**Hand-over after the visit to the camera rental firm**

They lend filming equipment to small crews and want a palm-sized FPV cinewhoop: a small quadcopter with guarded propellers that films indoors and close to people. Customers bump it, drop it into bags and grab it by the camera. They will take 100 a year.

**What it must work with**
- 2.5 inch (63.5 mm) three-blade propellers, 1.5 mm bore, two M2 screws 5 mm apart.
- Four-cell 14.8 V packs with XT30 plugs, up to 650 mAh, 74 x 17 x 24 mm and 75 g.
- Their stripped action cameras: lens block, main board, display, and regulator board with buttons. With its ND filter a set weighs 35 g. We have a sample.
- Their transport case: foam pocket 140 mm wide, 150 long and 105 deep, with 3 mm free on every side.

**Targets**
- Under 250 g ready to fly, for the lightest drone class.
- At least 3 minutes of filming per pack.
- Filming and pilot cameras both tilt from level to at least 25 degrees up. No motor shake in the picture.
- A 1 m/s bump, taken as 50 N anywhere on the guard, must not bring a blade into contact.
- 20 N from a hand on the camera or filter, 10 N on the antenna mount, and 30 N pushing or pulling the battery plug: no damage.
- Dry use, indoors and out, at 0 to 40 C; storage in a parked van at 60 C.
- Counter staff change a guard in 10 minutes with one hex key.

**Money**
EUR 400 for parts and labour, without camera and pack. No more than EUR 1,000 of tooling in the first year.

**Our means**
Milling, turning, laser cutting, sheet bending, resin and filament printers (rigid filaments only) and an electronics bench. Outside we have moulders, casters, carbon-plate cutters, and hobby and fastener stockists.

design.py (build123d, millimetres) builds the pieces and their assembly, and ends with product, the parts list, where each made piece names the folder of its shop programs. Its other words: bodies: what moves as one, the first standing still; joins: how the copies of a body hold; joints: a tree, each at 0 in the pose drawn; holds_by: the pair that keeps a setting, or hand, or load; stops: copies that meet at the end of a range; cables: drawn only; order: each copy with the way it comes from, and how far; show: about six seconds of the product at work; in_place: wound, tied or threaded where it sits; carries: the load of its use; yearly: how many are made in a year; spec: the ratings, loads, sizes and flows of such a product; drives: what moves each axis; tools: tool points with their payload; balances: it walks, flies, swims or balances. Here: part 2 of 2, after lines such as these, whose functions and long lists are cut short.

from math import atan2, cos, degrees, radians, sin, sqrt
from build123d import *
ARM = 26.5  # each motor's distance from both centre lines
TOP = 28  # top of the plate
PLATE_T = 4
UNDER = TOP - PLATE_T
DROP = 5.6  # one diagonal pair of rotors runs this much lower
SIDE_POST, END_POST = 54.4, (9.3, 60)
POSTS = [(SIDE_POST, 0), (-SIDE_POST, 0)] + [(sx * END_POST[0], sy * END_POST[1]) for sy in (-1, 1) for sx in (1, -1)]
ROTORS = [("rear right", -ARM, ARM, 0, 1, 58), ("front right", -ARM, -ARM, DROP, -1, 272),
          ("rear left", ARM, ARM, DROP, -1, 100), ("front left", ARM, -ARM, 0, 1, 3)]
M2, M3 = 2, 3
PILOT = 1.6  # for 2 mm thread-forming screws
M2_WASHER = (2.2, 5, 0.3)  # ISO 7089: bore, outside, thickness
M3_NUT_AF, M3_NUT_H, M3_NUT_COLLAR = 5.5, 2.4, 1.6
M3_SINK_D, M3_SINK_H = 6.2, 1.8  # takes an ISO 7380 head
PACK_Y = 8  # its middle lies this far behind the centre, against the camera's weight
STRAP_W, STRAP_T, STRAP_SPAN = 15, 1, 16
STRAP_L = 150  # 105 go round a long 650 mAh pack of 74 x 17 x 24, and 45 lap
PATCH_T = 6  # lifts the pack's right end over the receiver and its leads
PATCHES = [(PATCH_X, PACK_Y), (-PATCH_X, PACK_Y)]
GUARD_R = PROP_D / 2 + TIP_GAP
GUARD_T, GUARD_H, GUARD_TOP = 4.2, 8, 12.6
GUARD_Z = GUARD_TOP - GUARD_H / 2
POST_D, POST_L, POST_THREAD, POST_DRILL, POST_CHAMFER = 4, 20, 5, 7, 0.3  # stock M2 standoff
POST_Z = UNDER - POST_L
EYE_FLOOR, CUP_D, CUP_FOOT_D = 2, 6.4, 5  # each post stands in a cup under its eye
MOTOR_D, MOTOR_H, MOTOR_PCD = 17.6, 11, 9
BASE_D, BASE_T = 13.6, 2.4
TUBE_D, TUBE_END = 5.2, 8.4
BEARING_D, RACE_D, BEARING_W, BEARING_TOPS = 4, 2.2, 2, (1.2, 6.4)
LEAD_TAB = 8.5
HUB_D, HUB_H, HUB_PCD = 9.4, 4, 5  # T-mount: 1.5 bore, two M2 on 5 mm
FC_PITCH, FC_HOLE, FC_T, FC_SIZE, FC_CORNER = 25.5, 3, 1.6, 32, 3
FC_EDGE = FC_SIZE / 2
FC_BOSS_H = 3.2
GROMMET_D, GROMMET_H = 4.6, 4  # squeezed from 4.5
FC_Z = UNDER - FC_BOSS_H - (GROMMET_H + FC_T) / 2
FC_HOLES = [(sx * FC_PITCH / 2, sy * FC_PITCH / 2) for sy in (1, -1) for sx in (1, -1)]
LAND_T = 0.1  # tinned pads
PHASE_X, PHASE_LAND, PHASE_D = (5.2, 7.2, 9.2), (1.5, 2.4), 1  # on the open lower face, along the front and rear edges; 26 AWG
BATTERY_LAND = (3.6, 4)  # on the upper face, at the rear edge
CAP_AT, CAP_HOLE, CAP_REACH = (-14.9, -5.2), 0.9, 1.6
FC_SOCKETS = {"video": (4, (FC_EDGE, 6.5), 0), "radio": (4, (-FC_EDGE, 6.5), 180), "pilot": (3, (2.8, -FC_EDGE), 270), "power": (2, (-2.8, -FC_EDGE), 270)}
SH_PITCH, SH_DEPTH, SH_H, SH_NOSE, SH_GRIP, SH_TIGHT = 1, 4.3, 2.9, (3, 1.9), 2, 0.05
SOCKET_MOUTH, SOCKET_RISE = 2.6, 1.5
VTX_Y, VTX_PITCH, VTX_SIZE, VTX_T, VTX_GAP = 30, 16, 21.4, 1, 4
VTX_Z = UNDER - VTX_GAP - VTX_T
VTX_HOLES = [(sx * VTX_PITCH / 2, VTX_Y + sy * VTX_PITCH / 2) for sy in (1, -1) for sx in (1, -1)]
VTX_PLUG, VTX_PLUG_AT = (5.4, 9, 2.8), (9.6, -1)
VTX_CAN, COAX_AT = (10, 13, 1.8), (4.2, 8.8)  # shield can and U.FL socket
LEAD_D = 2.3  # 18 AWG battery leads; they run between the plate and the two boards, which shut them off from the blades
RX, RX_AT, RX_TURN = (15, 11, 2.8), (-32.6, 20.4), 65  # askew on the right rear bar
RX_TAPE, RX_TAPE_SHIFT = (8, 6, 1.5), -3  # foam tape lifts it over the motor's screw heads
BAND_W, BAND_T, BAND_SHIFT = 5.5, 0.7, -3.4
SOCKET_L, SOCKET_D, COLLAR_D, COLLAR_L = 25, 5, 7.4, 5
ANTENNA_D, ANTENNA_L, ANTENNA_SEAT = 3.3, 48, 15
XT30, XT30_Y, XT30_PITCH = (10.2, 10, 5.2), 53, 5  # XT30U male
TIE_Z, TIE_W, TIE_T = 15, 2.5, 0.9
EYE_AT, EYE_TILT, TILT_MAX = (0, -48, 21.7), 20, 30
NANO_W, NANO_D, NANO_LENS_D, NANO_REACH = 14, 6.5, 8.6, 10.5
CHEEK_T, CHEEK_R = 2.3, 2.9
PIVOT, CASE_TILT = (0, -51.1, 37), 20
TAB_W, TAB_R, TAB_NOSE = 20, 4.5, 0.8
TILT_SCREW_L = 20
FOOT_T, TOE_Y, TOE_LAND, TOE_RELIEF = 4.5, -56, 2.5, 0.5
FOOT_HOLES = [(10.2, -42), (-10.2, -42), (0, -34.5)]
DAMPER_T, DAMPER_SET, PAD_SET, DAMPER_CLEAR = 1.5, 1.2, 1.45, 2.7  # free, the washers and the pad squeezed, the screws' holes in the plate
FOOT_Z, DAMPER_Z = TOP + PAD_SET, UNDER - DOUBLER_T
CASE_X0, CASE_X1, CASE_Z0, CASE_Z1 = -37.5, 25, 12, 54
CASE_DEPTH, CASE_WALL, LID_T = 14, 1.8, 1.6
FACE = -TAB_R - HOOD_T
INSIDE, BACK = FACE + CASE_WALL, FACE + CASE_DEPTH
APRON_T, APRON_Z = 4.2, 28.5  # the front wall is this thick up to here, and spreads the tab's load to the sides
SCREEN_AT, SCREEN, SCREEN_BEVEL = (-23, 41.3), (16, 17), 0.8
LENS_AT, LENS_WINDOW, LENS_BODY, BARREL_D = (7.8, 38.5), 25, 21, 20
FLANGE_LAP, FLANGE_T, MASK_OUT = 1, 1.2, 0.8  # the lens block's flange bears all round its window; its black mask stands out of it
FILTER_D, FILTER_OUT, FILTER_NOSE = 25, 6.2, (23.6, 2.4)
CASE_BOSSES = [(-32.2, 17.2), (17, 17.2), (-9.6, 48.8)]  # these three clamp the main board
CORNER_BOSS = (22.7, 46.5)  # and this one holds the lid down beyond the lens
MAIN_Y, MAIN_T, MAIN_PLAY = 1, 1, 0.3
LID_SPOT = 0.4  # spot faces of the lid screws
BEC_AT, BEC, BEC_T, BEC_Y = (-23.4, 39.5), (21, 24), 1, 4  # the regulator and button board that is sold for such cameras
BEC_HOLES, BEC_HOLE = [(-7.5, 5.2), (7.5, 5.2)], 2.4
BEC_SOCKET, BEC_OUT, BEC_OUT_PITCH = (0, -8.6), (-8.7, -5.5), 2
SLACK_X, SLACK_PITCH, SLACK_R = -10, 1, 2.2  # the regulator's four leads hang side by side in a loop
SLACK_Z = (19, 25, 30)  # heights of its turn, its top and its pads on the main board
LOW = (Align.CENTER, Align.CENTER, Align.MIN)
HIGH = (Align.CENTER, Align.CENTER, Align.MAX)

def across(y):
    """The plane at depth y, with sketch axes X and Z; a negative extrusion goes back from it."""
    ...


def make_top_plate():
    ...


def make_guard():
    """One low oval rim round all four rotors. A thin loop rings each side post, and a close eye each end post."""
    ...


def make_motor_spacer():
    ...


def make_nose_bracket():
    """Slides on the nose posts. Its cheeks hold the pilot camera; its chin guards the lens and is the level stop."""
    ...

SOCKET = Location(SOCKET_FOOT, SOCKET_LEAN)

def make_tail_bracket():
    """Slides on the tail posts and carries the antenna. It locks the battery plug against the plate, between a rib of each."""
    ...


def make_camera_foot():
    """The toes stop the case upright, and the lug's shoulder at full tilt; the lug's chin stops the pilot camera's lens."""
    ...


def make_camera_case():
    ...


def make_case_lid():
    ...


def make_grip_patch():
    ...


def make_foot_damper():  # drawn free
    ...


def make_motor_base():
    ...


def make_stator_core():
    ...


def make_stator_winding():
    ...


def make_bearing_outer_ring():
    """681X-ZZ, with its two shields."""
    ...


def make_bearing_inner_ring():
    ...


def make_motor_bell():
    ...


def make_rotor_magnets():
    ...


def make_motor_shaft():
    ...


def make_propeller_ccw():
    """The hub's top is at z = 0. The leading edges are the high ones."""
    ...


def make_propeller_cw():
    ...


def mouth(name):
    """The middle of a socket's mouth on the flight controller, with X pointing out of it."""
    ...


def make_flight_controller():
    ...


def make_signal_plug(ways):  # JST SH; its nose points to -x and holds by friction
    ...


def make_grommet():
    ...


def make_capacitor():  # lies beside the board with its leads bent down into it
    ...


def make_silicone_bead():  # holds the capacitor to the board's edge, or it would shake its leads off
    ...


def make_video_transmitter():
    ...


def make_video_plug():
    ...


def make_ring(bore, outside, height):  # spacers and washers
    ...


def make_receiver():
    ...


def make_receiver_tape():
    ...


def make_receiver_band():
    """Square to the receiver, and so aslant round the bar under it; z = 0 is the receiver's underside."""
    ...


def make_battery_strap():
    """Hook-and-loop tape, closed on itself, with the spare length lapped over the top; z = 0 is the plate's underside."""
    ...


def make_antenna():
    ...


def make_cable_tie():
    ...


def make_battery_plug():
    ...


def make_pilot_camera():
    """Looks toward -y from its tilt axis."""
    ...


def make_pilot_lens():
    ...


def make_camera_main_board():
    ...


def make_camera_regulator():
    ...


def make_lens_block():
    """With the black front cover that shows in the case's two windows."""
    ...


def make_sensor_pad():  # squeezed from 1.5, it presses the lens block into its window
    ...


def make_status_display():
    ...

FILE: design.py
def make_filter_ring():
    with BuildPart() as ring:
        with BuildSketch(across(FACE - MASK_OUT)):
            Circle(FILTER_D / 2)
        extrude(amount=FILTER_OUT - MASK_OUT - FILTER_NOSE[1])
        with BuildSketch(across(FACE - FILTER_OUT)):
            Circle(FILTER_NOSE[0] / 2)
        extrude(amount=-FILTER_NOSE[1])
        chamfer(ring.edges().filter_by(GeomType.CIRCLE).sort_by(Axis.Y)[0], 0.4)
        with BuildSketch(across(FACE)):
            Circle(BARREL_D / 2)
        extrude(amount=FILTER_OUT, mode=Mode.SUBTRACT)
        with BuildSketch(across(FACE - FILTER_OUT)):
            Circle(FILTER_NOSE[0] / 2 - 1)
        extrude(amount=-1.5, mode=Mode.SUBTRACT)
    return ring.part


def make_filter_glass():
    with BuildPart() as glass:
        with BuildSketch(across(FACE - FILTER_OUT + 0.5)):
            Circle(FILTER_NOSE[0] / 2 - 1)
        extrude(amount=-1)
    return glass.part


# ---------------------------------------------------------------- bought: fasteners

def make_post():
    """Round standoff."""
    with BuildPart() as post:
        Cylinder(POST_D / 2, POST_L, align=LOW)
        chamfer(post.edges().filter_by(GeomType.CIRCLE), POST_CHAMFER)
        for end in (Location((0, 0, POST_L)), Location((0, 0, 0), (180, 0, 0))):  # M2 at both ends
            with Locations(end):
                Cylinder(M2 / 2, POST_THREAD, align=HIGH, mode=Mode.SUBTRACT)
                Cylinder(PILOT / 2, POST_DRILL, align=HIGH, mode=Mode.SUBTRACT)
    return post.part


def make_cap_screw(length):
    """ISO 4762 M2."""
    with BuildPart() as screw:
        Cylinder(1.9, 2, align=LOW)
        chamfer(screw.edges().sort_by(Axis.Z)[-1], 0.2)
        Cylinder(M2 / 2, length, align=HIGH)
        with BuildSketch(Plane.XY.offset(2)):
            RegularPolygon(0.75, 6, major_radius=False)
        extrude(amount=-1.1, mode=Mode.SUBTRACT)
    return screw.part


def make_button_screw(thread, length):
    """ISO 7380 form."""
    rim, crown, height = 0.95 * thread, 0.42 * thread, 0.55 * thread
    with BuildPart() as screw:
        with BuildSketch(Plane.XZ):
            with BuildLine():
                Polyline((crown, height), (0, height), (0, -length), (thread / 2, -length), (thread / 2, 0), (rim, 0), (rim, 0.25))
                RadiusArc((rim, 0.25), (crown, height), -thread)
            make_face()
        revolve(axis=Axis.Z)
        with BuildSketch(Plane.XY.offset(height)):
            RegularPolygon(thread / 3, 6, major_radius=False)
        extrude(amount=-0.7 * height, mode=Mode.SUBTRACT)
    return screw.part


def make_tapping_screw(length):
    with BuildPart() as screw:
        Cylinder(1.9, 1.66, align=LOW)
        fillet(screw.edges().sort_by(Axis.Z)[-1], 0.7)
        Cylinder(M2 / 2, length - 1.6, align=HIGH)
        with Locations((0, 0, -length)):
            Cone(0.2, M2 / 2, 1.6, align=LOW)
        with Locations((0, 0, 1.66)):
            Box(2, 0.5, 0.8, align=HIGH, mode=Mode.SUBTRACT)
            Box(0.5, 2, 0.8, align=HIGH, mode=Mode.SUBTRACT)
    return screw.part


def make_nut(thread, flats, height, collar=0.0):
    with BuildPart() as nut:
        with BuildSketch():
            RegularPolygon(flats / 2, 6, major_radius=False)
        extrude(amount=height)
        if collar:
            Cylinder(flats / 2 - 0.1, height + collar, align=LOW)
        Hole(thread / 2)
    return nut.part


# ---------------------------------------------------------------- places

CASE = Location(PIVOT, (-CASE_TILT, 0, 0))
EYE = Location(EYE_AT, (-EYE_TILT, 0, 0))
LENS = CASE * Pos(LENS_AT[0], 0, LENS_AT[1])
REGULATOR = CASE * Location(Plane((BEC_AT[0], BEC_Y, BEC_AT[1]), x_dir=(-1, 0, 0), z_dir=(0, 1, 0)))
RECEIVER = Location((*RX_AT, TOP + RX_TAPE[2]), (0, 0, RX_TURN))
FLIP = Rot(180, 0, 0)
PLUGS = {name: Pos(0, 0, FC_Z) * mouth(name) for name in FC_SOCKETS}
STATORS = [Location((x, y, UNDER - drop), (0, 0, degrees(atan2(-y, -x)) - 45)) for _, x, y, drop, _, _ in ROTORS]  # leads point inward
BELLS = [Location((x, y, UNDER - drop), (0, 0, blade)) for _, x, y, drop, _, blade in ROTORS]
UPPER, LOWER = (0, 3), (1, 2)
MOTOR_HOLES = [(MOTOR_PCD / 2 * cos(radians(a)), MOTOR_PCD / 2 * sin(radians(a))) for a in range(0, 360, 90)]


def motor_screws(which):
    return [Pos(ROTORS[k][1] + x, ROTORS[k][2] + y, TOP) for k in which for x, y in MOTOR_HOLES]


if __name__ == "__main__":
    post, spacer, grommet, board_spacer = make_post(), make_motor_spacer(), make_grommet(), make_ring(2.2, 4, VTX_GAP)
    soft_washer, washer, patch = make_ring(M2, M2_WASHER[1], DAMPER_SET), make_ring(*M2_WASHER), make_grip_patch()
    plug = {ways: make_signal_plug(ways) for ways in (2, 3, 4)}
    base, core, winding = make_motor_base(), make_stator_core(), make_stator_winding()
    outer_ring, inner_ring = make_bearing_outer_ring(), make_bearing_inner_ring()
    bell, magnets, shaft = make_motor_bell(), make_rotor_magnets(), make_motor_shaft()
    prop_ccw, prop_cw = make_propeller_ccw(), make_propeller_cw()
    m2 = {length: make_cap_screw(length) for length in (5, 6, 16)}
    button = {length: make_button_screw(M2, length) for length in (6, 8, 12)}
    tapping = {length: make_tapping_screw(length) for length in (5, 8, 12)}
    locknut = make_nut(M2, 4, 1.6, 0.6)
    assembly = Compound(children=[
        Pos(0, 0, UNDER) * make_top_plate(),  # Top plate-1
        Location() * make_guard(),  # Guard-1
        *[Pos(x, y, POST_Z) * post for x, y in POSTS],  # Post
        *[Pos(x, y, TOP) * button[8] for x, y in POSTS],  # Post screw
        *[Pos(x, y, POST_Z - EYE_FLOOR) * FLIP * m2[6] for x, y in POSTS],  # Guard screw
        *[Pos(*ROTORS[k][1:3], UNDER - DROP) * spacer for k in LOWER],  # Motor spacer
        *[place * base for place in STATORS],  # Motor base
        *[place * core for place in STATORS],  # Stator core
        *[place * winding for place in STATORS],  # Stator winding
        *[place * Pos(0, 0, -top) * outer_ring for place in STATORS for top in BEARING_TOPS],  # Bearing outer ring
        *[place * Pos(0, 0, -top) * inner_ring for place in BELLS for top in BEARING_TOPS],  # Bearing inner ring
        *[place * bell for place in BELLS],  # Motor bell
        *[place * magnets for place in BELLS],  # Rotor magnets
        *[place * shaft for place in BELLS],  # Motor shaft
        *[place * button[6] for place in motor_screws(UPPER)],  # Upper motor screw
        *[place * button[12] for place in motor_screws(LOWER)],  # Lower motor screw
        *[BELLS[k] * Pos(0, 0, -MOTOR_H) * prop_ccw for k in UPPER],  # Propeller CCW
        *[BELLS[k] * Pos(0, 0, -MOTOR_H) * prop_cw for k in LOWER],  # Propeller CW
        *[place * Pos(side * HUB_PCD / 2, 0, -MOTOR_H - HUB_H) * FLIP * button[6] for place in BELLS for side in (1, -1)],  # Propeller screw
        Pos(0, 0, FC_Z) * make_flight_controller(),  # Flight controller-1
        *[Pos(x, y, FC_Z + FC_T / 2) * grommet for x, y in FC_HOLES],  # Grommet
        *[Pos(x, y, UNDER - FC_BOSS_H - GROMMET_H) * FLIP * tapping[8] for x, y in FC_HOLES],  # Controller screw
        Pos(*CAP_AT, FC_Z) * make_capacitor(),  # Capacitor-1
        Pos(*CAP_AT, FC_Z) * make_silicone_bead(),  # Silicone bead-1
        *[PLUGS[name] * plug[4] for name in ("video", "radio")],  # Four-way plug
        PLUGS["pilot"] * plug[3],  # Three-way plug-1
        PLUGS["power"] * plug[2],  # Two-way plug-1
        Pos(0, VTX_Y, VTX_Z) * make_video_transmitter(),  # Video transmitter-1
        Pos(VTX_PLUG_AT[0], VTX_Y + VTX_PLUG_AT[1], VTX_Z + VTX_T) * make_video_plug(),  # Video plug-1
        *[Pos(x, y, UNDER - VTX_GAP) * board_spacer for x, y in VTX_HOLES],  # Board spacer
        *[Pos(x, y, TOP) * button[12] for x, y in VTX_HOLES],  # Transmitter screw
        *[Pos(x, y, VTX_Z) * FLIP * locknut for x, y in VTX_HOLES],  # Transmitter nut
        RECEIVER * Pos(RX_TAPE_SHIFT, 0, 0) * make_receiver_tape(),  # Receiver tape-1
        RECEIVER * make_receiver(),  # Receiver-1
        RECEIVER * make_receiver_band(),  # Receiver band-1
        *[Pos(x, y, TOP) * patch for x, y in PATCHES],  # Grip patch
        Pos(0, PACK_Y, UNDER) * make_battery_strap(),  # Battery strap-1
        Location() * make_tail_bracket(),  # Tail bracket-1
        Pos(0, XT30_Y, UNDER - XT30[2] / 2) * make_battery_plug(),  # Battery plug-1
        SOCKET * Pos(0, 0, ANTENNA_SEAT) * make_antenna(),  # Antenna-1
        Location((*END_POST, TIE_Z), (0, 0, 50)) * make_cable_tie(),  # Cable tie-1
        Location() * make_nose_bracket(),  # Nose bracket-1
        EYE * make_pilot_camera(),  # Pilot camera-1
        EYE * make_pilot_lens(),  # Pilot lens-1
        *[EYE * Location((side * (NANO_W / 2 + CHEEK_T), 0, 0), (0, side * 90, 0)) * m2[5] for side in (1, -1)],  # Pilot camera screw
        Pos(0, 0, TOP) * make_foot_damper(),  # Foot damper-1
        Pos(0, 0, FOOT_Z) * make_camera_foot(),  # Camera foot-1
        *[Pos(x, y, FOOT_Z + FOOT_T) * m2[16] for x, y in FOOT_HOLES],  # Foot screw
        *[Pos(x, y, DAMPER_Z) * FLIP * soft_washer for x, y in FOOT_HOLES],  # Damper washer
        *[Pos(x, y, DAMPER_Z - DAMPER_SET) * FLIP * washer for x, y in FOOT_HOLES],  # Foot washer
        *[Pos(x, y, DAMPER_Z - DAMPER_SET - M2_WASHER[2]) * FLIP * Rot(0, 0, 90) * locknut for x, y in FOOT_HOLES],  # Foot nut
        CASE * make_camera_case(),  # Camera case-1
        CASE * Location((TAB_W / 2 - M3_SINK_H, 0, 0), (0, 90, 0)) * make_button_screw(M3, TILT_SCREW_L),  # Tilt screw-1
        CASE * Location(Plane.YZ.offset(M3_NUT_H - TAB_W / 2)) * FLIP * make_nut(M3, M3_NUT_AF, M3_NUT_H, M3_NUT_COLLAR),  # Tilt nut-1
        CASE * Pos(SCREEN_AT[0], 0, SCREEN_AT[1]) * make_status_display(),  # Status display-1
        CASE * make_camera_main_board(),  # Camera main board-1
        LENS * make_lens_block(),  # Lens block-1
        LENS * make_sensor_pad(),  # Sensor pad-1
        LENS * make_filter_ring(),  # Filter ring-1
        LENS * make_filter_glass(),  # Filter glass-1
        CASE * make_case_lid(),  # Case lid-1
        REGULATOR * make_camera_regulator(),  # Camera regulator-1
        *[REGULATOR * Pos(x, y, 0) * FLIP * tapping[5] for x, y in BEC_HOLES],  # Regulator screw
        *[CASE * Location((x, BACK + LID_T - LID_SPOT, z), (-90, 0, 0)) * tapping[12] for x, z in CASE_BOSSES],  # Lid screw
        CASE * Location((CORNER_BOSS[0], BACK + LID_T, CORNER_BOSS[1]), (-90, 0, 0)) * tapping[8],  # Corner screw-1
    ])


# ---------------------------------------------------------------- product

def copies(name, count):
    return [f"{name}-{k}" for k in range(1, count + 1)]


def pair(name, k):
    """The two copies that belong to rotor k."""
    return [f"{name}-{2 * k + n}" for n in (1, 2)]


def spot(place, x, y, z):
    return tuple((place * Pos(x, y, z)).position)


def way(place, x, y, z):
    return tuple(Vector(spot(place, x, y, z)) - place.position)


def tapped(start, end):
    return {"male": False, "d": M2, "pitch": 0.4, "from": list(start), "to": list(end)}


def printed(folder, finish, material="ASA"):
    return {"folder": folder, "material": material, "finish": finish}


def propeller_of(k):
    return f"Propeller CCW-{UPPER.index(k) + 1}" if k in UPPER else f"Propeller CW-{LOWER.index(k) + 1}"


def motor_of(k):
    parts = ("Motor base", "Stator core", "Stator winding", "Motor bell", "Rotor magnets", "Motor shaft")
    return [f"{name}-{k + 1}" for name in parts] + pair("Bearing outer ring", k) + pair("Bearing inner ring", k)


def cable(d, finish, *points):
    """A lead through points (x, y, z) on the frame, or (body, (x, y, z)); a further item is its direction there."""
    rows = [("frame", p) if not isinstance(p[0], (str, tuple)) else ("frame", *p) if isinstance(p[0], tuple) else p for p in points]
    through = []
    for k, (body, at, *given) in enumerate(rows):
        before, after = Vector(rows[max(k - 1, 0)][1]), Vector(rows[min(k + 1, len(rows) - 1)][1])
        heading = Vector(given[0]) if given else after - before
        through.append([body, [round(v, 2) for v in at], [round(v, 3) for v in heading.normalized()]])
    return {"d": d, "finish": finish, "through": through}


def phase_leads():
    """From each motor round the controller's corner to its pads on the lower face, where an iron reaches them with the board in place."""
    leads, low = [], FC_Z - LAND_T - PHASE_D / 2
    for _, x, y, drop, _, _ in ROTORS:
        sx, sy = x / ARM, y / ARM
        for k, pad_x in enumerate(PHASE_X):
            out, aside = ARM - LEAD_TAB / sqrt(2), (1 - k) * 1.2 / sqrt(2)
            start = (sx * (out - aside), sy * (out + aside), UNDER - drop - BASE_T / 2)
            lane = (sx * (pad_x + 4), sy * (FC_EDGE + 2.3 - 0.6 * k), low + (0 if drop else 0.3 * k))
            pad = (sx * pad_x, sy * (FC_EDGE - PHASE_LAND[1] / 2), low)
            leads.append(cable(PHASE_D, "black rubber", (start, (-sx, -0.6 * sy, 0 if drop else -0.3)), (lane, (-sx, -0.35 * sy, 0 if drop else -0.45)), (pad, (-0.8 * sx, -sy, 0))))
    return leads


def regulator_leads():
    """From the regulator in the lid to the main board, in a loop that lets the lid stand off while they are soldered."""
    leads, low, (turn, top, pad) = [], MAIN_Y + MAIN_T + 0.3, SLACK_Z
    for k, finish in enumerate(("red rubber", "black rubber", "orange rubber", "white rubber")):
        start = spot(REGULATOR, BEC_OUT[0], BEC_OUT[1] + BEC_OUT_PITCH * (k - 1.5), -0.3)
        loop = [((low + 1.5 * SLACK_R, top), (0.3, -1)), ((low + 2 * SLACK_R, turn), (0, -1)), ((low + SLACK_R, turn - SLACK_R), (-1, 0)),
                ((low, turn), (0, 1)), ((low, pad), (0, 1))]
        leads.append(cable(0.6, finish, ("action camera", start, way(CASE, 1, -0.3, 0)),
                           *[("action camera", spot(CASE, SLACK_X + k * SLACK_PITCH, *at), way(CASE, 0, *heading)) for at, heading in loop]))
    return leads


def pin(name, k):
    """Where wire k leaves a plug on the flight controller, and its direction there."""
    ways, place = FC_SOCKETS[name][0], PLUGS[name]
    return spot(place, SH_GRIP, (k - (ways - 1) / 2) * SH_PITCH, 0), way(place, 1, 0, 0)


BLACK, YELLOW, BLUE = "#2b2b2d plastic", "#f2cf1d plastic", "#1e9bd7 plastic"
MOTOR = "brushless outrunner motor 1404 4600 KV 14.8 V 10 A"
CONTROLLER = "all-in-one whoop flight controller 25.5 x 25.5, 2-4S, with on-screen display and four 20 A speed controllers"
ACTION_CAMERA = "stripped 4K action camera 5 V 1.2 A"
PILOT_CAMERA = "nano FPV camera 14 mm 5 V 0.1 A"
TRANSMITTER = "video transmitter 5.8 GHz 200 mW 5 V 0.4 A, 16 x 16"
FILTER = "push-on ND8 filter 25 mm"
UP, DOWN = [0, 0, 1], [0, 0, -1]
BEHIND, AHEAD = way(CASE, 0, 1, 0), way(CASE, 0, -1, 0)
SOCKET_Z = FC_Z + FC_T + SOCKET_RISE
PLUG_Z = UNDER - XT30[2] / 2
SIGNAL_PLUGS = {"video": "Four-way plug-1", "radio": "Four-way plug-2", "pilot": "Three-way plug-1", "power": "Two-way plug-1"}


def steel(name):
    return {"bought": name, "finish": "blackened steel"}


def titanium(head, length):
    """M2 machine screws; in steel they would take the craft over 250 g."""
    return {"bought": f"{head} head socket screw M2x{length}, titanium", "material": "titanium", "finish": "steel",
            "threads": [{"male": True, "d": M2, "pitch": 0.4, "from": [0, 0, 0], "to": [0, 0, -length]}]}


product = {
    "name": "Overlap 25 cinewhoop",
    "yearly": 100,
    "balances": True,
    "pieces": {
        "Top plate": printed("top_plate", "#38383a plastic"),
        "Guard": printed("guard", YELLOW, "PETG"),  # it takes the knocks, and stays cool
        "Motor spacer": printed("motor_spacer", BLACK),
        "Nose bracket": printed("nose_bracket", BLUE),
        "Camera foot": printed("camera_foot", BLUE),
        "Camera case": printed("camera_case", BLUE),
        "Tail bracket": printed("tail_bracket", BLUE),
        "Case lid": printed("case_lid", BLACK),
        "Grip patch": {"folder": "grip_patch", "material": "rubber", "finish": "#55575a plastic"},  # glossy, tacky and self-adhesive
        "Foot damper": {"folder": "foot_damper", "material": "silicone", "finish": "black rubber"},
        "Post": {"bought": f"round aluminium standoff M2 x {POST_L}, {POST_D} across, tapped at both ends", "material": "aluminium", "finish": "#b89b2e anodised aluminium", "grams": 0.6,
                 "threads": [tapped((0, 0, 0), (0, 0, POST_THREAD)), tapped((0, 0, POST_L), (0, 0, POST_L - POST_THREAD))]},
        "Motor base": {"bought": MOTOR, "material": "aluminium", "finish": "black paint", "grams": 0.9,
                       "threads": [tapped((x, y, 0), (x, y, -BASE_T)) for x, y in MOTOR_HOLES]},
        "Stator core": {"bought": MOTOR, "material": "steel", "finish": "steel", "grams": 2},
        "Stator winding": {"bought": MOTOR, "material": "copper", "finish": "copper", "grams": 1.6},
        "Bearing outer ring": {"bought": MOTOR, "material": "steel", "finish": "steel", "grams": 0.1},
        "Bearing inner ring": {"bought": MOTOR, "material": "steel", "finish": "steel", "grams": 0.03},
        "Motor bell": {"bought": MOTOR, "material": "steel", "finish": "black paint", "grams": 2.4,
                       "threads": [tapped((x, 0, -MOTOR_H), (x, 0, -TUBE_END - 0.3)) for x in (HUB_PCD / 2, -HUB_PCD / 2)]},
        "Rotor magnets": {"bought": MOTOR, "material": "steel", "finish": "nickel", "grams": 1.4},
        "Motor shaft": {"bought": MOTOR, "material": "steel", "finish": "steel", "grams": 0.2},
        "Propeller CCW": {"bought": "three-blade propeller 63.5 x 38 mm, T-mount, anticlockwise", "material": "PC", "finish": "#111113 plastic", "grams": 1},
        "Propeller CW": {"bought": "three-blade propeller 63.5 x 38 mm, T-mount, clockwise", "material": "PC", "finish": "#111113 plastic", "grams": 1},
        "Flight controller": {"bought": CONTROLLER, "material": "FR4", "finish": "black plastic", "grams": 6.5},
        **{f"{word}-way plug": {"bought": f"JST SH plug, {ways} ways", "material": "PA6", "finish": "black plastic", "grams": 0.05}
           for word, ways in (("Four", 4), ("Three", 3), ("Two", 2))},
        "Damper washer": {"bought": "silicone damping washer M2, 5 x 1.5", "material": "silicone", "finish": "black rubber", "grams": 0.03},
        "Grommet": {"bought": "M2 board grommet 4.6 x 4.5", "material": "silicone", "finish": "black rubber", "grams": 0.05},
        "Capacitor": {"bought": "low-ESR electrolytic capacitor 220 uF 35 V, 8 x 11.5", "material": "aluminium", "finish": "black plastic", "grams": 1},
        "Silicone bead": {"bought": "neutral-cure silicone adhesive", "material": "silicone", "finish": "black rubber", "grams": 0.04},
        "Video transmitter": {"bought": TRANSMITTER, "material": "FR4", "finish": "#3a2f24 plastic", "grams": 2.6},
        "Video plug": {"bought": TRANSMITTER, "material": "PA6", "finish": "white plastic", "grams": 0.2},
        "Board spacer": {"bought": "nylon spacer M2, 4 x 4", "material": "PA6", "finish": "black plastic", "grams": 0.04},
        "Receiver": {"bought": "sleeved 2.4 GHz radio receiver with ceramic aerial 5 V 0.05 A", "material": "FR4", "finish": "#59604f plastic", "grams": 0.7},
        "Receiver tape": {"bought": "double-sided foam tape 8 x 6 x 1.5", "material": "foam", "finish": "black rubber", "grams": 0.02},
        "Receiver band": {"bought": f"self-fusing rubber tape {BAND_W} mm", "material": "rubber", "finish": "#e3c545 plastic", "grams": 0.1},
        "Battery strap": {"bought": f"hook-and-loop strap {STRAP_W} x {STRAP_L}", "material": "fabric", "finish": "#18171b plastic", "grams": 1.8},
        "Battery plug": {"bought": "XT30U male DC power plug 14.8 V 30 A, 40 A peak", "material": "PA6", "finish": "yellow plastic", "grams": 0.9},
        "Antenna": {"bought": "sleeved 5.8 GHz dipole antenna with U.FL lead", "material": "TPE", "finish": "black plastic", "grams": 1},
        "Cable tie": {"bought": "cable tie 2.5 mm", "material": "PA6", "finish": YELLOW, "grams": 0.1},
        "Pilot camera": {"bought": PILOT_CAMERA, "material": "ABS", "finish": "black plastic", "grams": 1.9,
                         "threads": [tapped((s * NANO_W / 2, 0, 0), (s * (NANO_W / 2 - 3.6), 0, 0)) for s in (1, -1)]},
        "Pilot lens": {"bought": PILOT_CAMERA, "material": "glass", "finish": "#3a2a1a plastic", "grams": 0.1},
        "Camera main board": {"bought": "main board of a " + ACTION_CAMERA, "material": "FR4", "finish": "#1d4a2c plastic", "grams": 7},
        "Camera regulator": {"bought": "step-down regulator and button board for a stripped action camera, 2-6S in, 5 V 2 A out", "material": "FR4", "finish": "black plastic", "grams": 1.4},
        "Lens block": {"bought": "lens and sensor block of a stripped action camera", "material": "PC", "finish": "black plastic", "grams": 8},
        "Status display": {"bought": "status LCD of a stripped action camera, 19 x 20", "material": "glass", "finish": "#3b3a2c plastic", "grams": 1.2},
        "Sensor pad": {"bought": "self-adhesive foam pad 15 x 15 x 1.5", "material": "foam", "finish": "grey rubber", "grams": 0.05},
        "Filter ring": {"bought": FILTER, "material": "aluminium", "finish": "black paint", "grams": 1.8},
        "Filter glass": {"bought": FILTER, "material": "glass", "finish": "#1a1612 plastic", "grams": 1},
        # The post screws are set with epoxy, in the plate and in the posts, so that a guard change can't turn them
        # Guard and motor screws get a plastic-safe dry-film thread lock, dried before they go in; the pilot camera's go in bare; all nuts have a nylon insert
        # The foot's nuts are run just under one turn past first contact, which squeezes the washers by a fifth and seats the broad pad
        "Post screw": titanium("button", 8), "Guard screw": titanium("cap", 6),
        "Upper motor screw": titanium("button", 6), "Lower motor screw": titanium("button", 12),
        "Propeller screw": titanium("button", 6), "Pilot camera screw": titanium("cap", 5),
        "Transmitter screw": titanium("button", 12), "Transmitter nut": {"bought": "ISO10511 M2"},
        "Foot screw": titanium("cap", 16), "Foot washer": {"bought": "ISO7089 M2"}, "Foot nut": {"bought": "ISO10511 M2"},
        "Tilt screw": steel(f"ISO7380 M3x{TILT_SCREW_L}"), "Tilt nut": {"bought": "ISO10511 M3"},
        "Controller screw": steel("TAPPING 2x8"), "Regulator screw": steel("TAPPING 2x5"), "Lid screw": steel("TAPPING 2x12"),
        "Corner screw": steel("TAPPING 2x8"),
    },
    "bodies": {
        "frame": ["Top plate-1"],
        **{f"{name} rotor": [f"Motor bell-{k + 1}", f"Rotor magnets-{k + 1}", f"Motor shaft-{k + 1}", propeller_of(k), *pair("Bearing inner ring", k), *pair("Propeller screw", k)]
           for k, (name, *_) in enumerate(ROTORS)},
        "action camera": ["Camera case-1", "Tilt screw-1", "Tilt nut-1", "Status display-1", "Camera main board-1", "Lens block-1", "Sensor pad-1", "Filter ring-1",
                          "Filter glass-1", "Case lid-1", "Camera regulator-1", *copies("Regulator screw", 2), *copies("Lid screw", 3), "Corner screw-1"],
        "pilot camera": ["Pilot camera-1", "Pilot lens-1", *copies("Pilot camera screw", 2)],
    },
    # The patches, the sensor pad, the receiver and the display stick by their tape; the filter's ring grips by a rubber liner
    "joins": [*[[patch, "Top plate-1", "glue"] for patch in copies("Grip patch", 2)],
              *[[f"Post screw-{k}", held, "glue"] for k in range(1, 7) for held in ("Top plate-1", f"Post-{k}")],
              ["Receiver tape-1", "Top plate-1", "glue"], ["Receiver-1", "Receiver tape-1", "glue"], ["Receiver band-1", "Receiver-1", "tie"],
              ["Sensor pad-1", "Lens block-1", "glue"],
              ["Cable tie-1", "Tail bracket-1", "tie"], ["Antenna-1", "Tail bracket-1", "press"],
              *[[plug, "Flight controller-1", "press"] for plug in SIGNAL_PLUGS.values()], ["Capacitor-1", "Flight controller-1", "solder"],
              ["Silicone bead-1", "Flight controller-1", "glue"], ["Silicone bead-1", "Capacitor-1", "glue"],
              ["Status display-1", "Camera case-1", "glue"], ["Filter ring-1", "Lens block-1", "press"]],
    "joints": [
        *[{"name": name, "type": "hinge", "on": "frame", "moves": f"{name} rotor", "at": [x, y, UNDER - drop - MOTOR_H / 2], "axis": [0, 0, sense]}
          for name, x, y, drop, sense, _ in ROTORS],
        {"name": "camera tilt", "type": "hinge", "on": "frame", "moves": "action camera", "at": PIVOT, "axis": [-1, 0, 0],
         "range": [-CASE_TILT, TILT_MAX - CASE_TILT], "holds_by": ["Camera case-1", "Camera foot-1"]},
        {"name": "pilot tilt", "type": "hinge", "on": "frame", "moves": "pilot camera", "at": EYE_AT, "axis": [-1, 0, 0],
         "range": [-EYE_TILT, TILT_MAX - EYE_TILT], "holds_by": ["Pilot camera-1", "Nose bracket-1"]},
    ],
    "stops": [{"joint": "camera tilt", "at": -CASE_TILT, "between": ["Camera case-1", "Camera foot-1"]},
              {"joint": "camera tilt", "at": TILT_MAX - CASE_TILT, "between": ["Camera case-1", "Camera foot-1"]},
              {"joint": "pilot tilt", "at": -EYE_TILT, "between": ["Pilot camera-1", "Nose bracket-1"]},
              {"joint": "pilot tilt", "at": TILT_MAX - EYE_TILT, "between": ["Pilot camera-1", "Camera foot-1"]}],
    # Direct drive at 2.1 mN m an ampere: 6 A lasting in the propeller's wash, 10 A for seconds, 45,000 rpm under load.
    # A hover takes about 2 A in the windings, and leaves 2 W in each motor.
    "drives": [{"joint": name, "by": [f"Motor base-{k + 1}", f"Motor bell-{k + 1}"], "rated": 0.012, "peak": 0.021, "speed": 270000, "brake": False}
               for k, (name, *_) in enumerate(ROTORS)],
    "tools": [{"on": "Camera case-1", "at": spot(LENS, 0, 0, 0), "payload_kg": 0.035}, {"on": "Top plate-1", "at": [0, PACK_Y, TOP + PATCH_T], "payload_kg": 0.075}],
    "carries": [{"on": copies("Grip patch", 2), "newtons": 3.7}],  # a 75 g pack in a 5 g pull-out
    # Rails
    #   VBAT  4S pack (not fitted) through the XT30 plug, 14.8 V, 16.8 V full, 40 A peak; two 18 AWG leads to the controller's rear pads
    #         no fuse, as on such craft: the controller reads the pack's voltage and current, shows them in the goggles, and limits the throttle
    #   +5V   step-down converter on the flight controller, 2 A: video transmitter 0.4 A, pilot camera 0.1 A, receiver 0.05 A
    #   USB   5 V, 0.5 A, for setting up: it feeds only the controller's logic and the receiver, behind the controller's diodes
    #   5 V of the action camera: the bought regulator in its case, 2 A, from VBAT at the two-way plug; the camera takes 1.2 A
    # Motors 1 to 4: one 20 A speed controller each for 10 A peak, which times its steps by a back-EMF comparator; three 26 AWG leads
    #   soldered to the pads at the nearest corner; no encoder or brake
    # Video transmitter: four-way plug on the left; receiver: four-way plug on the right; pilot camera: three-way plug in front
    #   passing through the on-screen display; antenna on a U.FL plug
    # Stop: the receiver's arming channel and its failsafe stop all bridges; pulling the XT30 plug cuts everything
    "cables": [
        *phase_leads(),
        *[cable(LEAD_D, finish, ((x, FC_EDGE - BATTERY_LAND[1] / 2, FC_Z + FC_T + LAND_T + LEAD_D / 2), (0, 1, 0)),
                *[((x, VTX_Y + end * VTX_SIZE / 2, PLUG_Z), (0, 1, 0)) for end in (-1, 1)], ((x, XT30_Y - 3, PLUG_Z), (0, 1, 0)))
          for x, finish in ((XT30_PITCH / 2, "red rubber"), (-XT30_PITCH / 2, "black rubber"))],
        *[cable(0.7, finish, pin("video", k), ((23 - 0.8 * k, 11, SOCKET_Z + 0.5), (-0.1, 1, 0.1)), ((17.6 - 0.8 * k, 23.5, SOCKET_Z + 1), (-0.1, 1, 0)),
                ((VTX_PLUG_AT[0] + VTX_PLUG[0] / 2, VTX_Y + VTX_PLUG_AT[1] + (1.5 - k) * SH_PITCH, VTX_Z + VTX_T + SOCKET_RISE), (-1, 0.3, 0)))
          for k, finish in enumerate(("orange rubber", "yellow rubber", "black rubber", "red rubber"))],
        *[cable(0.7, finish, pin("radio", k), ((-21.5 - 0.7 * k, 12.5 - 0.7 * k, UNDER + PLATE_T / 2), (-0.4, 0.7, 0.8)),
                (spot(RECEIVER, 2.4 - 0.8 * k, -RX[1] / 2, RX[2] / 2), way(RECEIVER, 0.4, 1, 0.3)))
          for k, finish in enumerate(("white rubber", "orange rubber", "red rubber", "black rubber"))],
        *[cable(0.7, finish, pin("pilot", k), ((3.6 + 0.8 * k, -27, SOCKET_Z - 0.8), (0.1, -1, 0)), ((3.4 + 0.8 * k, -35.5, SOCKET_Z - 2), (-0.2, -1, -0.1)),
                ("pilot camera", spot(EYE, k, NANO_D / 2 + 2, 0), way(EYE, -0.3, -1, 0)))
          for k, finish in enumerate(("red rubber", "black rubber", "yellow rubber"))],
        *[cable(0.9, finish, pin("power", k), ((-6.5 + 0.5 * k, -24.4 - k, SOCKET_Z + 0.3), (-1, -0.5, 0.2)), ((-12.6, -26 - 1.3 * k, UNDER + PLATE_T / 2), (-0.5, 0.05, 1)),
                ((-28 + k, -21.5 - 0.9 * k, TOP + 11), (-0.5, -0.1, 1)),  # slack for the tilt
                ("action camera", spot(REGULATOR, BEC_SOCKET[0] + 0.5 - k, BEC_SOCKET[1] - SOCKET_MOUTH - 7, BEC_T + 4.2), way(CASE, 0, -0.5, 1)),
                ("action camera", spot(REGULATOR, BEC_SOCKET[0] + 0.5 - k, BEC_SOCKET[1] - SOCKET_MOUTH, BEC_T + SOCKET_RISE), way(CASE, 0, 0, 1)))
          for k, finish in enumerate(("black rubber", "red rubber"))],
        *regulator_leads(),

        cable(0.3, "orange plastic", ("action camera", spot(LENS, -LENS_BODY / 2, MAIN_Y + 3.5, 0), way(CASE, -1, -0.3, 0)),
              ("action camera", spot(LENS, -LENS_WINDOW / 2 - 4, MAIN_Y + MAIN_T + 0.2, -6), way(CASE, -1, -0.3, -0.5))),
        cable(0.3, "orange plastic", ("action camera", spot(CASE, SCREEN_AT[0], INSIDE + 1, SCREEN_AT[1] - SCREEN[1] / 2 - 1.5), way(CASE, 0, 0.5, -1)),
              *[("action camera", spot(CASE, SCREEN_AT[0], FACE + APRON_T + 0.5, z), way(CASE, 0, 0, -1)) for z in (APRON_Z, 21)],
              ("action camera", spot(CASE, SCREEN_AT[0], MAIN_Y - 0.2, 17), way(CASE, 0, 0.5, -1))),
        cable(1.1, "black rubber", ((COAX_AT[0], VTX_Y + COAX_AT[1] + 1.2, VTX_Z - 1.2), (0, 1, -0.3)), (2, 49, 15.6), ((-1.2, 59.5, 13.6), (0, 1, -0.25)), ((3.8, 65, 12.3), (1, 0.2, 0)),
              (spot(SOCKET, 0, 0, -1.4), way(SOCKET, 0, 0, 1)), (spot(SOCKET, 0, 0, ANTENNA_SEAT), way(SOCKET, 0, 0, 1))),
    ],
    "order": [
        {"put": ["Top plate-1"]},
        {"put": copies("Grip patch", 2), "from": UP, "travel": 10},
        {"put": ["Battery strap-1"], "in_place": "threaded"},
        {"put": ["Foot damper-1"], "from": UP, "travel": 10},
        {"put": ["Camera foot-1"], "from": UP, "travel": 15},
        {"put": copies("Foot screw", 3), "from": UP, "travel": 25},
        *[{"put": copies(name, 3), "from": DOWN, "travel": 10} for name in ("Damper washer", "Foot washer", "Foot nut")],
        {"put": copies("Motor spacer", 2), "from": DOWN, "travel": 10},
        *[{"put": motor_of(k), "from": DOWN, "travel": 20} for k in range(4)],
        {"put": copies("Upper motor screw", 8) + copies("Lower motor screw", 8), "from": UP, "travel": 20},
        # The capacitor and the battery leads, with their plug, are soldered to the controller on the bench
        {"group": "controller", "steps": [{"put": ["Flight controller-1"]}, {"put": ["Capacitor-1"], "from": UP, "travel": 10},
                                          {"put": ["Silicone bead-1"], "in_place": "poured"},
                                          {"put": copies("Grommet", 4), "from": UP, "travel": 8}]},
        {"put": ["@controller"], "from": DOWN, "travel": 25},
        {"put": copies("Controller screw", 4), "from": DOWN, "travel": 20},
        # The motors' leads are soldered from below; then the transmitter closes over the battery leads
        {"put": ["Battery plug-1"], "from": DOWN, "travel": 15},
        {"put": copies("Transmitter screw", 4), "from": UP, "travel": 20},
        {"put": copies("Board spacer", 4), "from": DOWN, "travel": 15},
        {"put": ["Video transmitter-1", "Video plug-1"], "from": DOWN, "travel": 15},
        {"put": copies("Transmitter nut", 4), "from": DOWN, "travel": 15},
        {"put": ["Receiver tape-1"], "from": UP, "travel": 10},
        {"put": ["Receiver-1"], "from": UP, "travel": 10},
        {"put": ["Receiver band-1"], "in_place": "wound"},
        *[{"put": [plug], "from": way(PLUGS[name], 1, 0, 0), "travel": 8} for name, plug in SIGNAL_PLUGS.items()],
        {"put": copies("Post", 6), "from": DOWN, "travel": 20},
        {"put": copies("Post screw", 6), "from": UP, "travel": 20},
        {"group": "nose", "steps": [{"put": ["Nose bracket-1"]}, {"put": ["Pilot camera-1", "Pilot lens-1"], "from": [0, 1, 0], "travel": 20},
                                    {"put": ["Pilot camera screw-1"], "from": [1, 0, 0], "travel": 10},
                                    {"put": ["Pilot camera screw-2"], "from": [-1, 0, 0], "travel": 10}]},
        {"put": ["@nose"], "from": DOWN, "travel": 30},
        {"group": "tail", "steps": [{"put": ["Tail bracket-1"]}, {"put": ["Cable tie-1"], "in_place": "tied"}]},
        {"put": ["@tail"], "from": DOWN, "travel": 45},
        {"put": ["Antenna-1"], "from": way(SOCKET, 0, 0, 1), "travel": 25},
        {"put": copies("Propeller CCW", 2), "from": DOWN, "travel": 20},
        {"put": [screw for k in UPPER for screw in pair("Propeller screw", k)], "from": DOWN, "travel": 20},
        {"put": copies("Propeller CW", 2), "from": DOWN, "travel": 15},
        {"put": [screw for k in LOWER for screw in pair("Propeller screw", k)], "from": DOWN, "travel": 15},
        {"put": ["Guard-1"], "from": DOWN, "travel": 15},
        {"put": copies("Guard screw", 6), "from": DOWN, "travel": 12},
        {"group": "lid", "steps": [{"put": ["Case lid-1"]}, {"put": ["Camera regulator-1"], "from": AHEAD, "travel": 10},
                                   {"put": copies("Regulator screw", 2), "from": AHEAD, "travel": 10}]},
        {"group": "camera", "steps": [{"put": ["Camera case-1"]}, {"put": ["Tilt nut-1"], "from": [-1, 0, 0], "travel": 8},
                                      {"put": ["Status display-1"], "from": BEHIND, "travel": 20}, {"put": ["Lens block-1"], "from": BEHIND, "travel": 25},
                                      {"put": ["Camera main board-1"], "from": BEHIND, "travel": 20}, {"put": ["Sensor pad-1"], "from": BEHIND, "travel": 10},
                                      {"put": ["@lid"], "from": BEHIND, "travel": 15}, {"put": [*copies("Lid screw", 3), "Corner screw-1"], "from": BEHIND, "travel": 20},
                                      {"put": ["Filter ring-1", "Filter glass-1"], "from": AHEAD, "travel": 12}]},
        {"put": ["@camera"], "from": UP, "travel": 25},
        {"put": ["Tilt screw-1"], "from": [1, 0, 0], "travel": 25},
    ],
    "show": [{"move": {"camera tilt": -CASE_TILT, "pilot tilt": -EYE_TILT}, "seconds": 0.8},
             {"move": {"camera tilt": TILT_MAX - CASE_TILT, "pilot tilt": TILT_MAX - EYE_TILT}, "seconds": 0.8},
             {"move": {"camera tilt": 0, "pilot tilt": 0, **{name: 360 for name, *_ in ROTORS}}, "seconds": 1.4},
             {"move": {name: 2880 for name, *_ in ROTORS}, "seconds": 3, "steady": True}],
    "spec": {"grams": 150, "volts": 14.8, "size": [130, 137, 90],
             # A bump into a wall at 1 m/s, a hand on the camera's middle and top and on its filter, a knock on the antenna's socket, the pack's plug pushed home and pulled
             "loads": [{"on": "Guard-1", "newtons": 50, "way": [-1, 0, 0], "at": [ARM + GUARD_R + GUARD_T, -ARM, GUARD_Z]},
                       *[{"on": "Camera case-1", "newtons": 20, "way": BEHIND, "at": spot(CASE, -TAB_W / 2, FACE, z)} for z in (APRON_Z, CASE_Z1 - 1)],
                       {"on": "Filter ring-1", "newtons": 20, "way": BEHIND, "at": spot(LENS, 0, FACE - FILTER_OUT, 0)},
                       {"on": "Tail bracket-1", "newtons": 10, "way": [0, -1, 0], "at": spot(SOCKET, 0, COLLAR_D / 2, SOCKET_L - 2)},
                       *[{"on": "Battery plug-1", "newtons": 30, "way": [0, sense, 0], "at": [0, XT30_Y + XT30[1], PLUG_Z]} for sense in (-1, 1)]]},
}
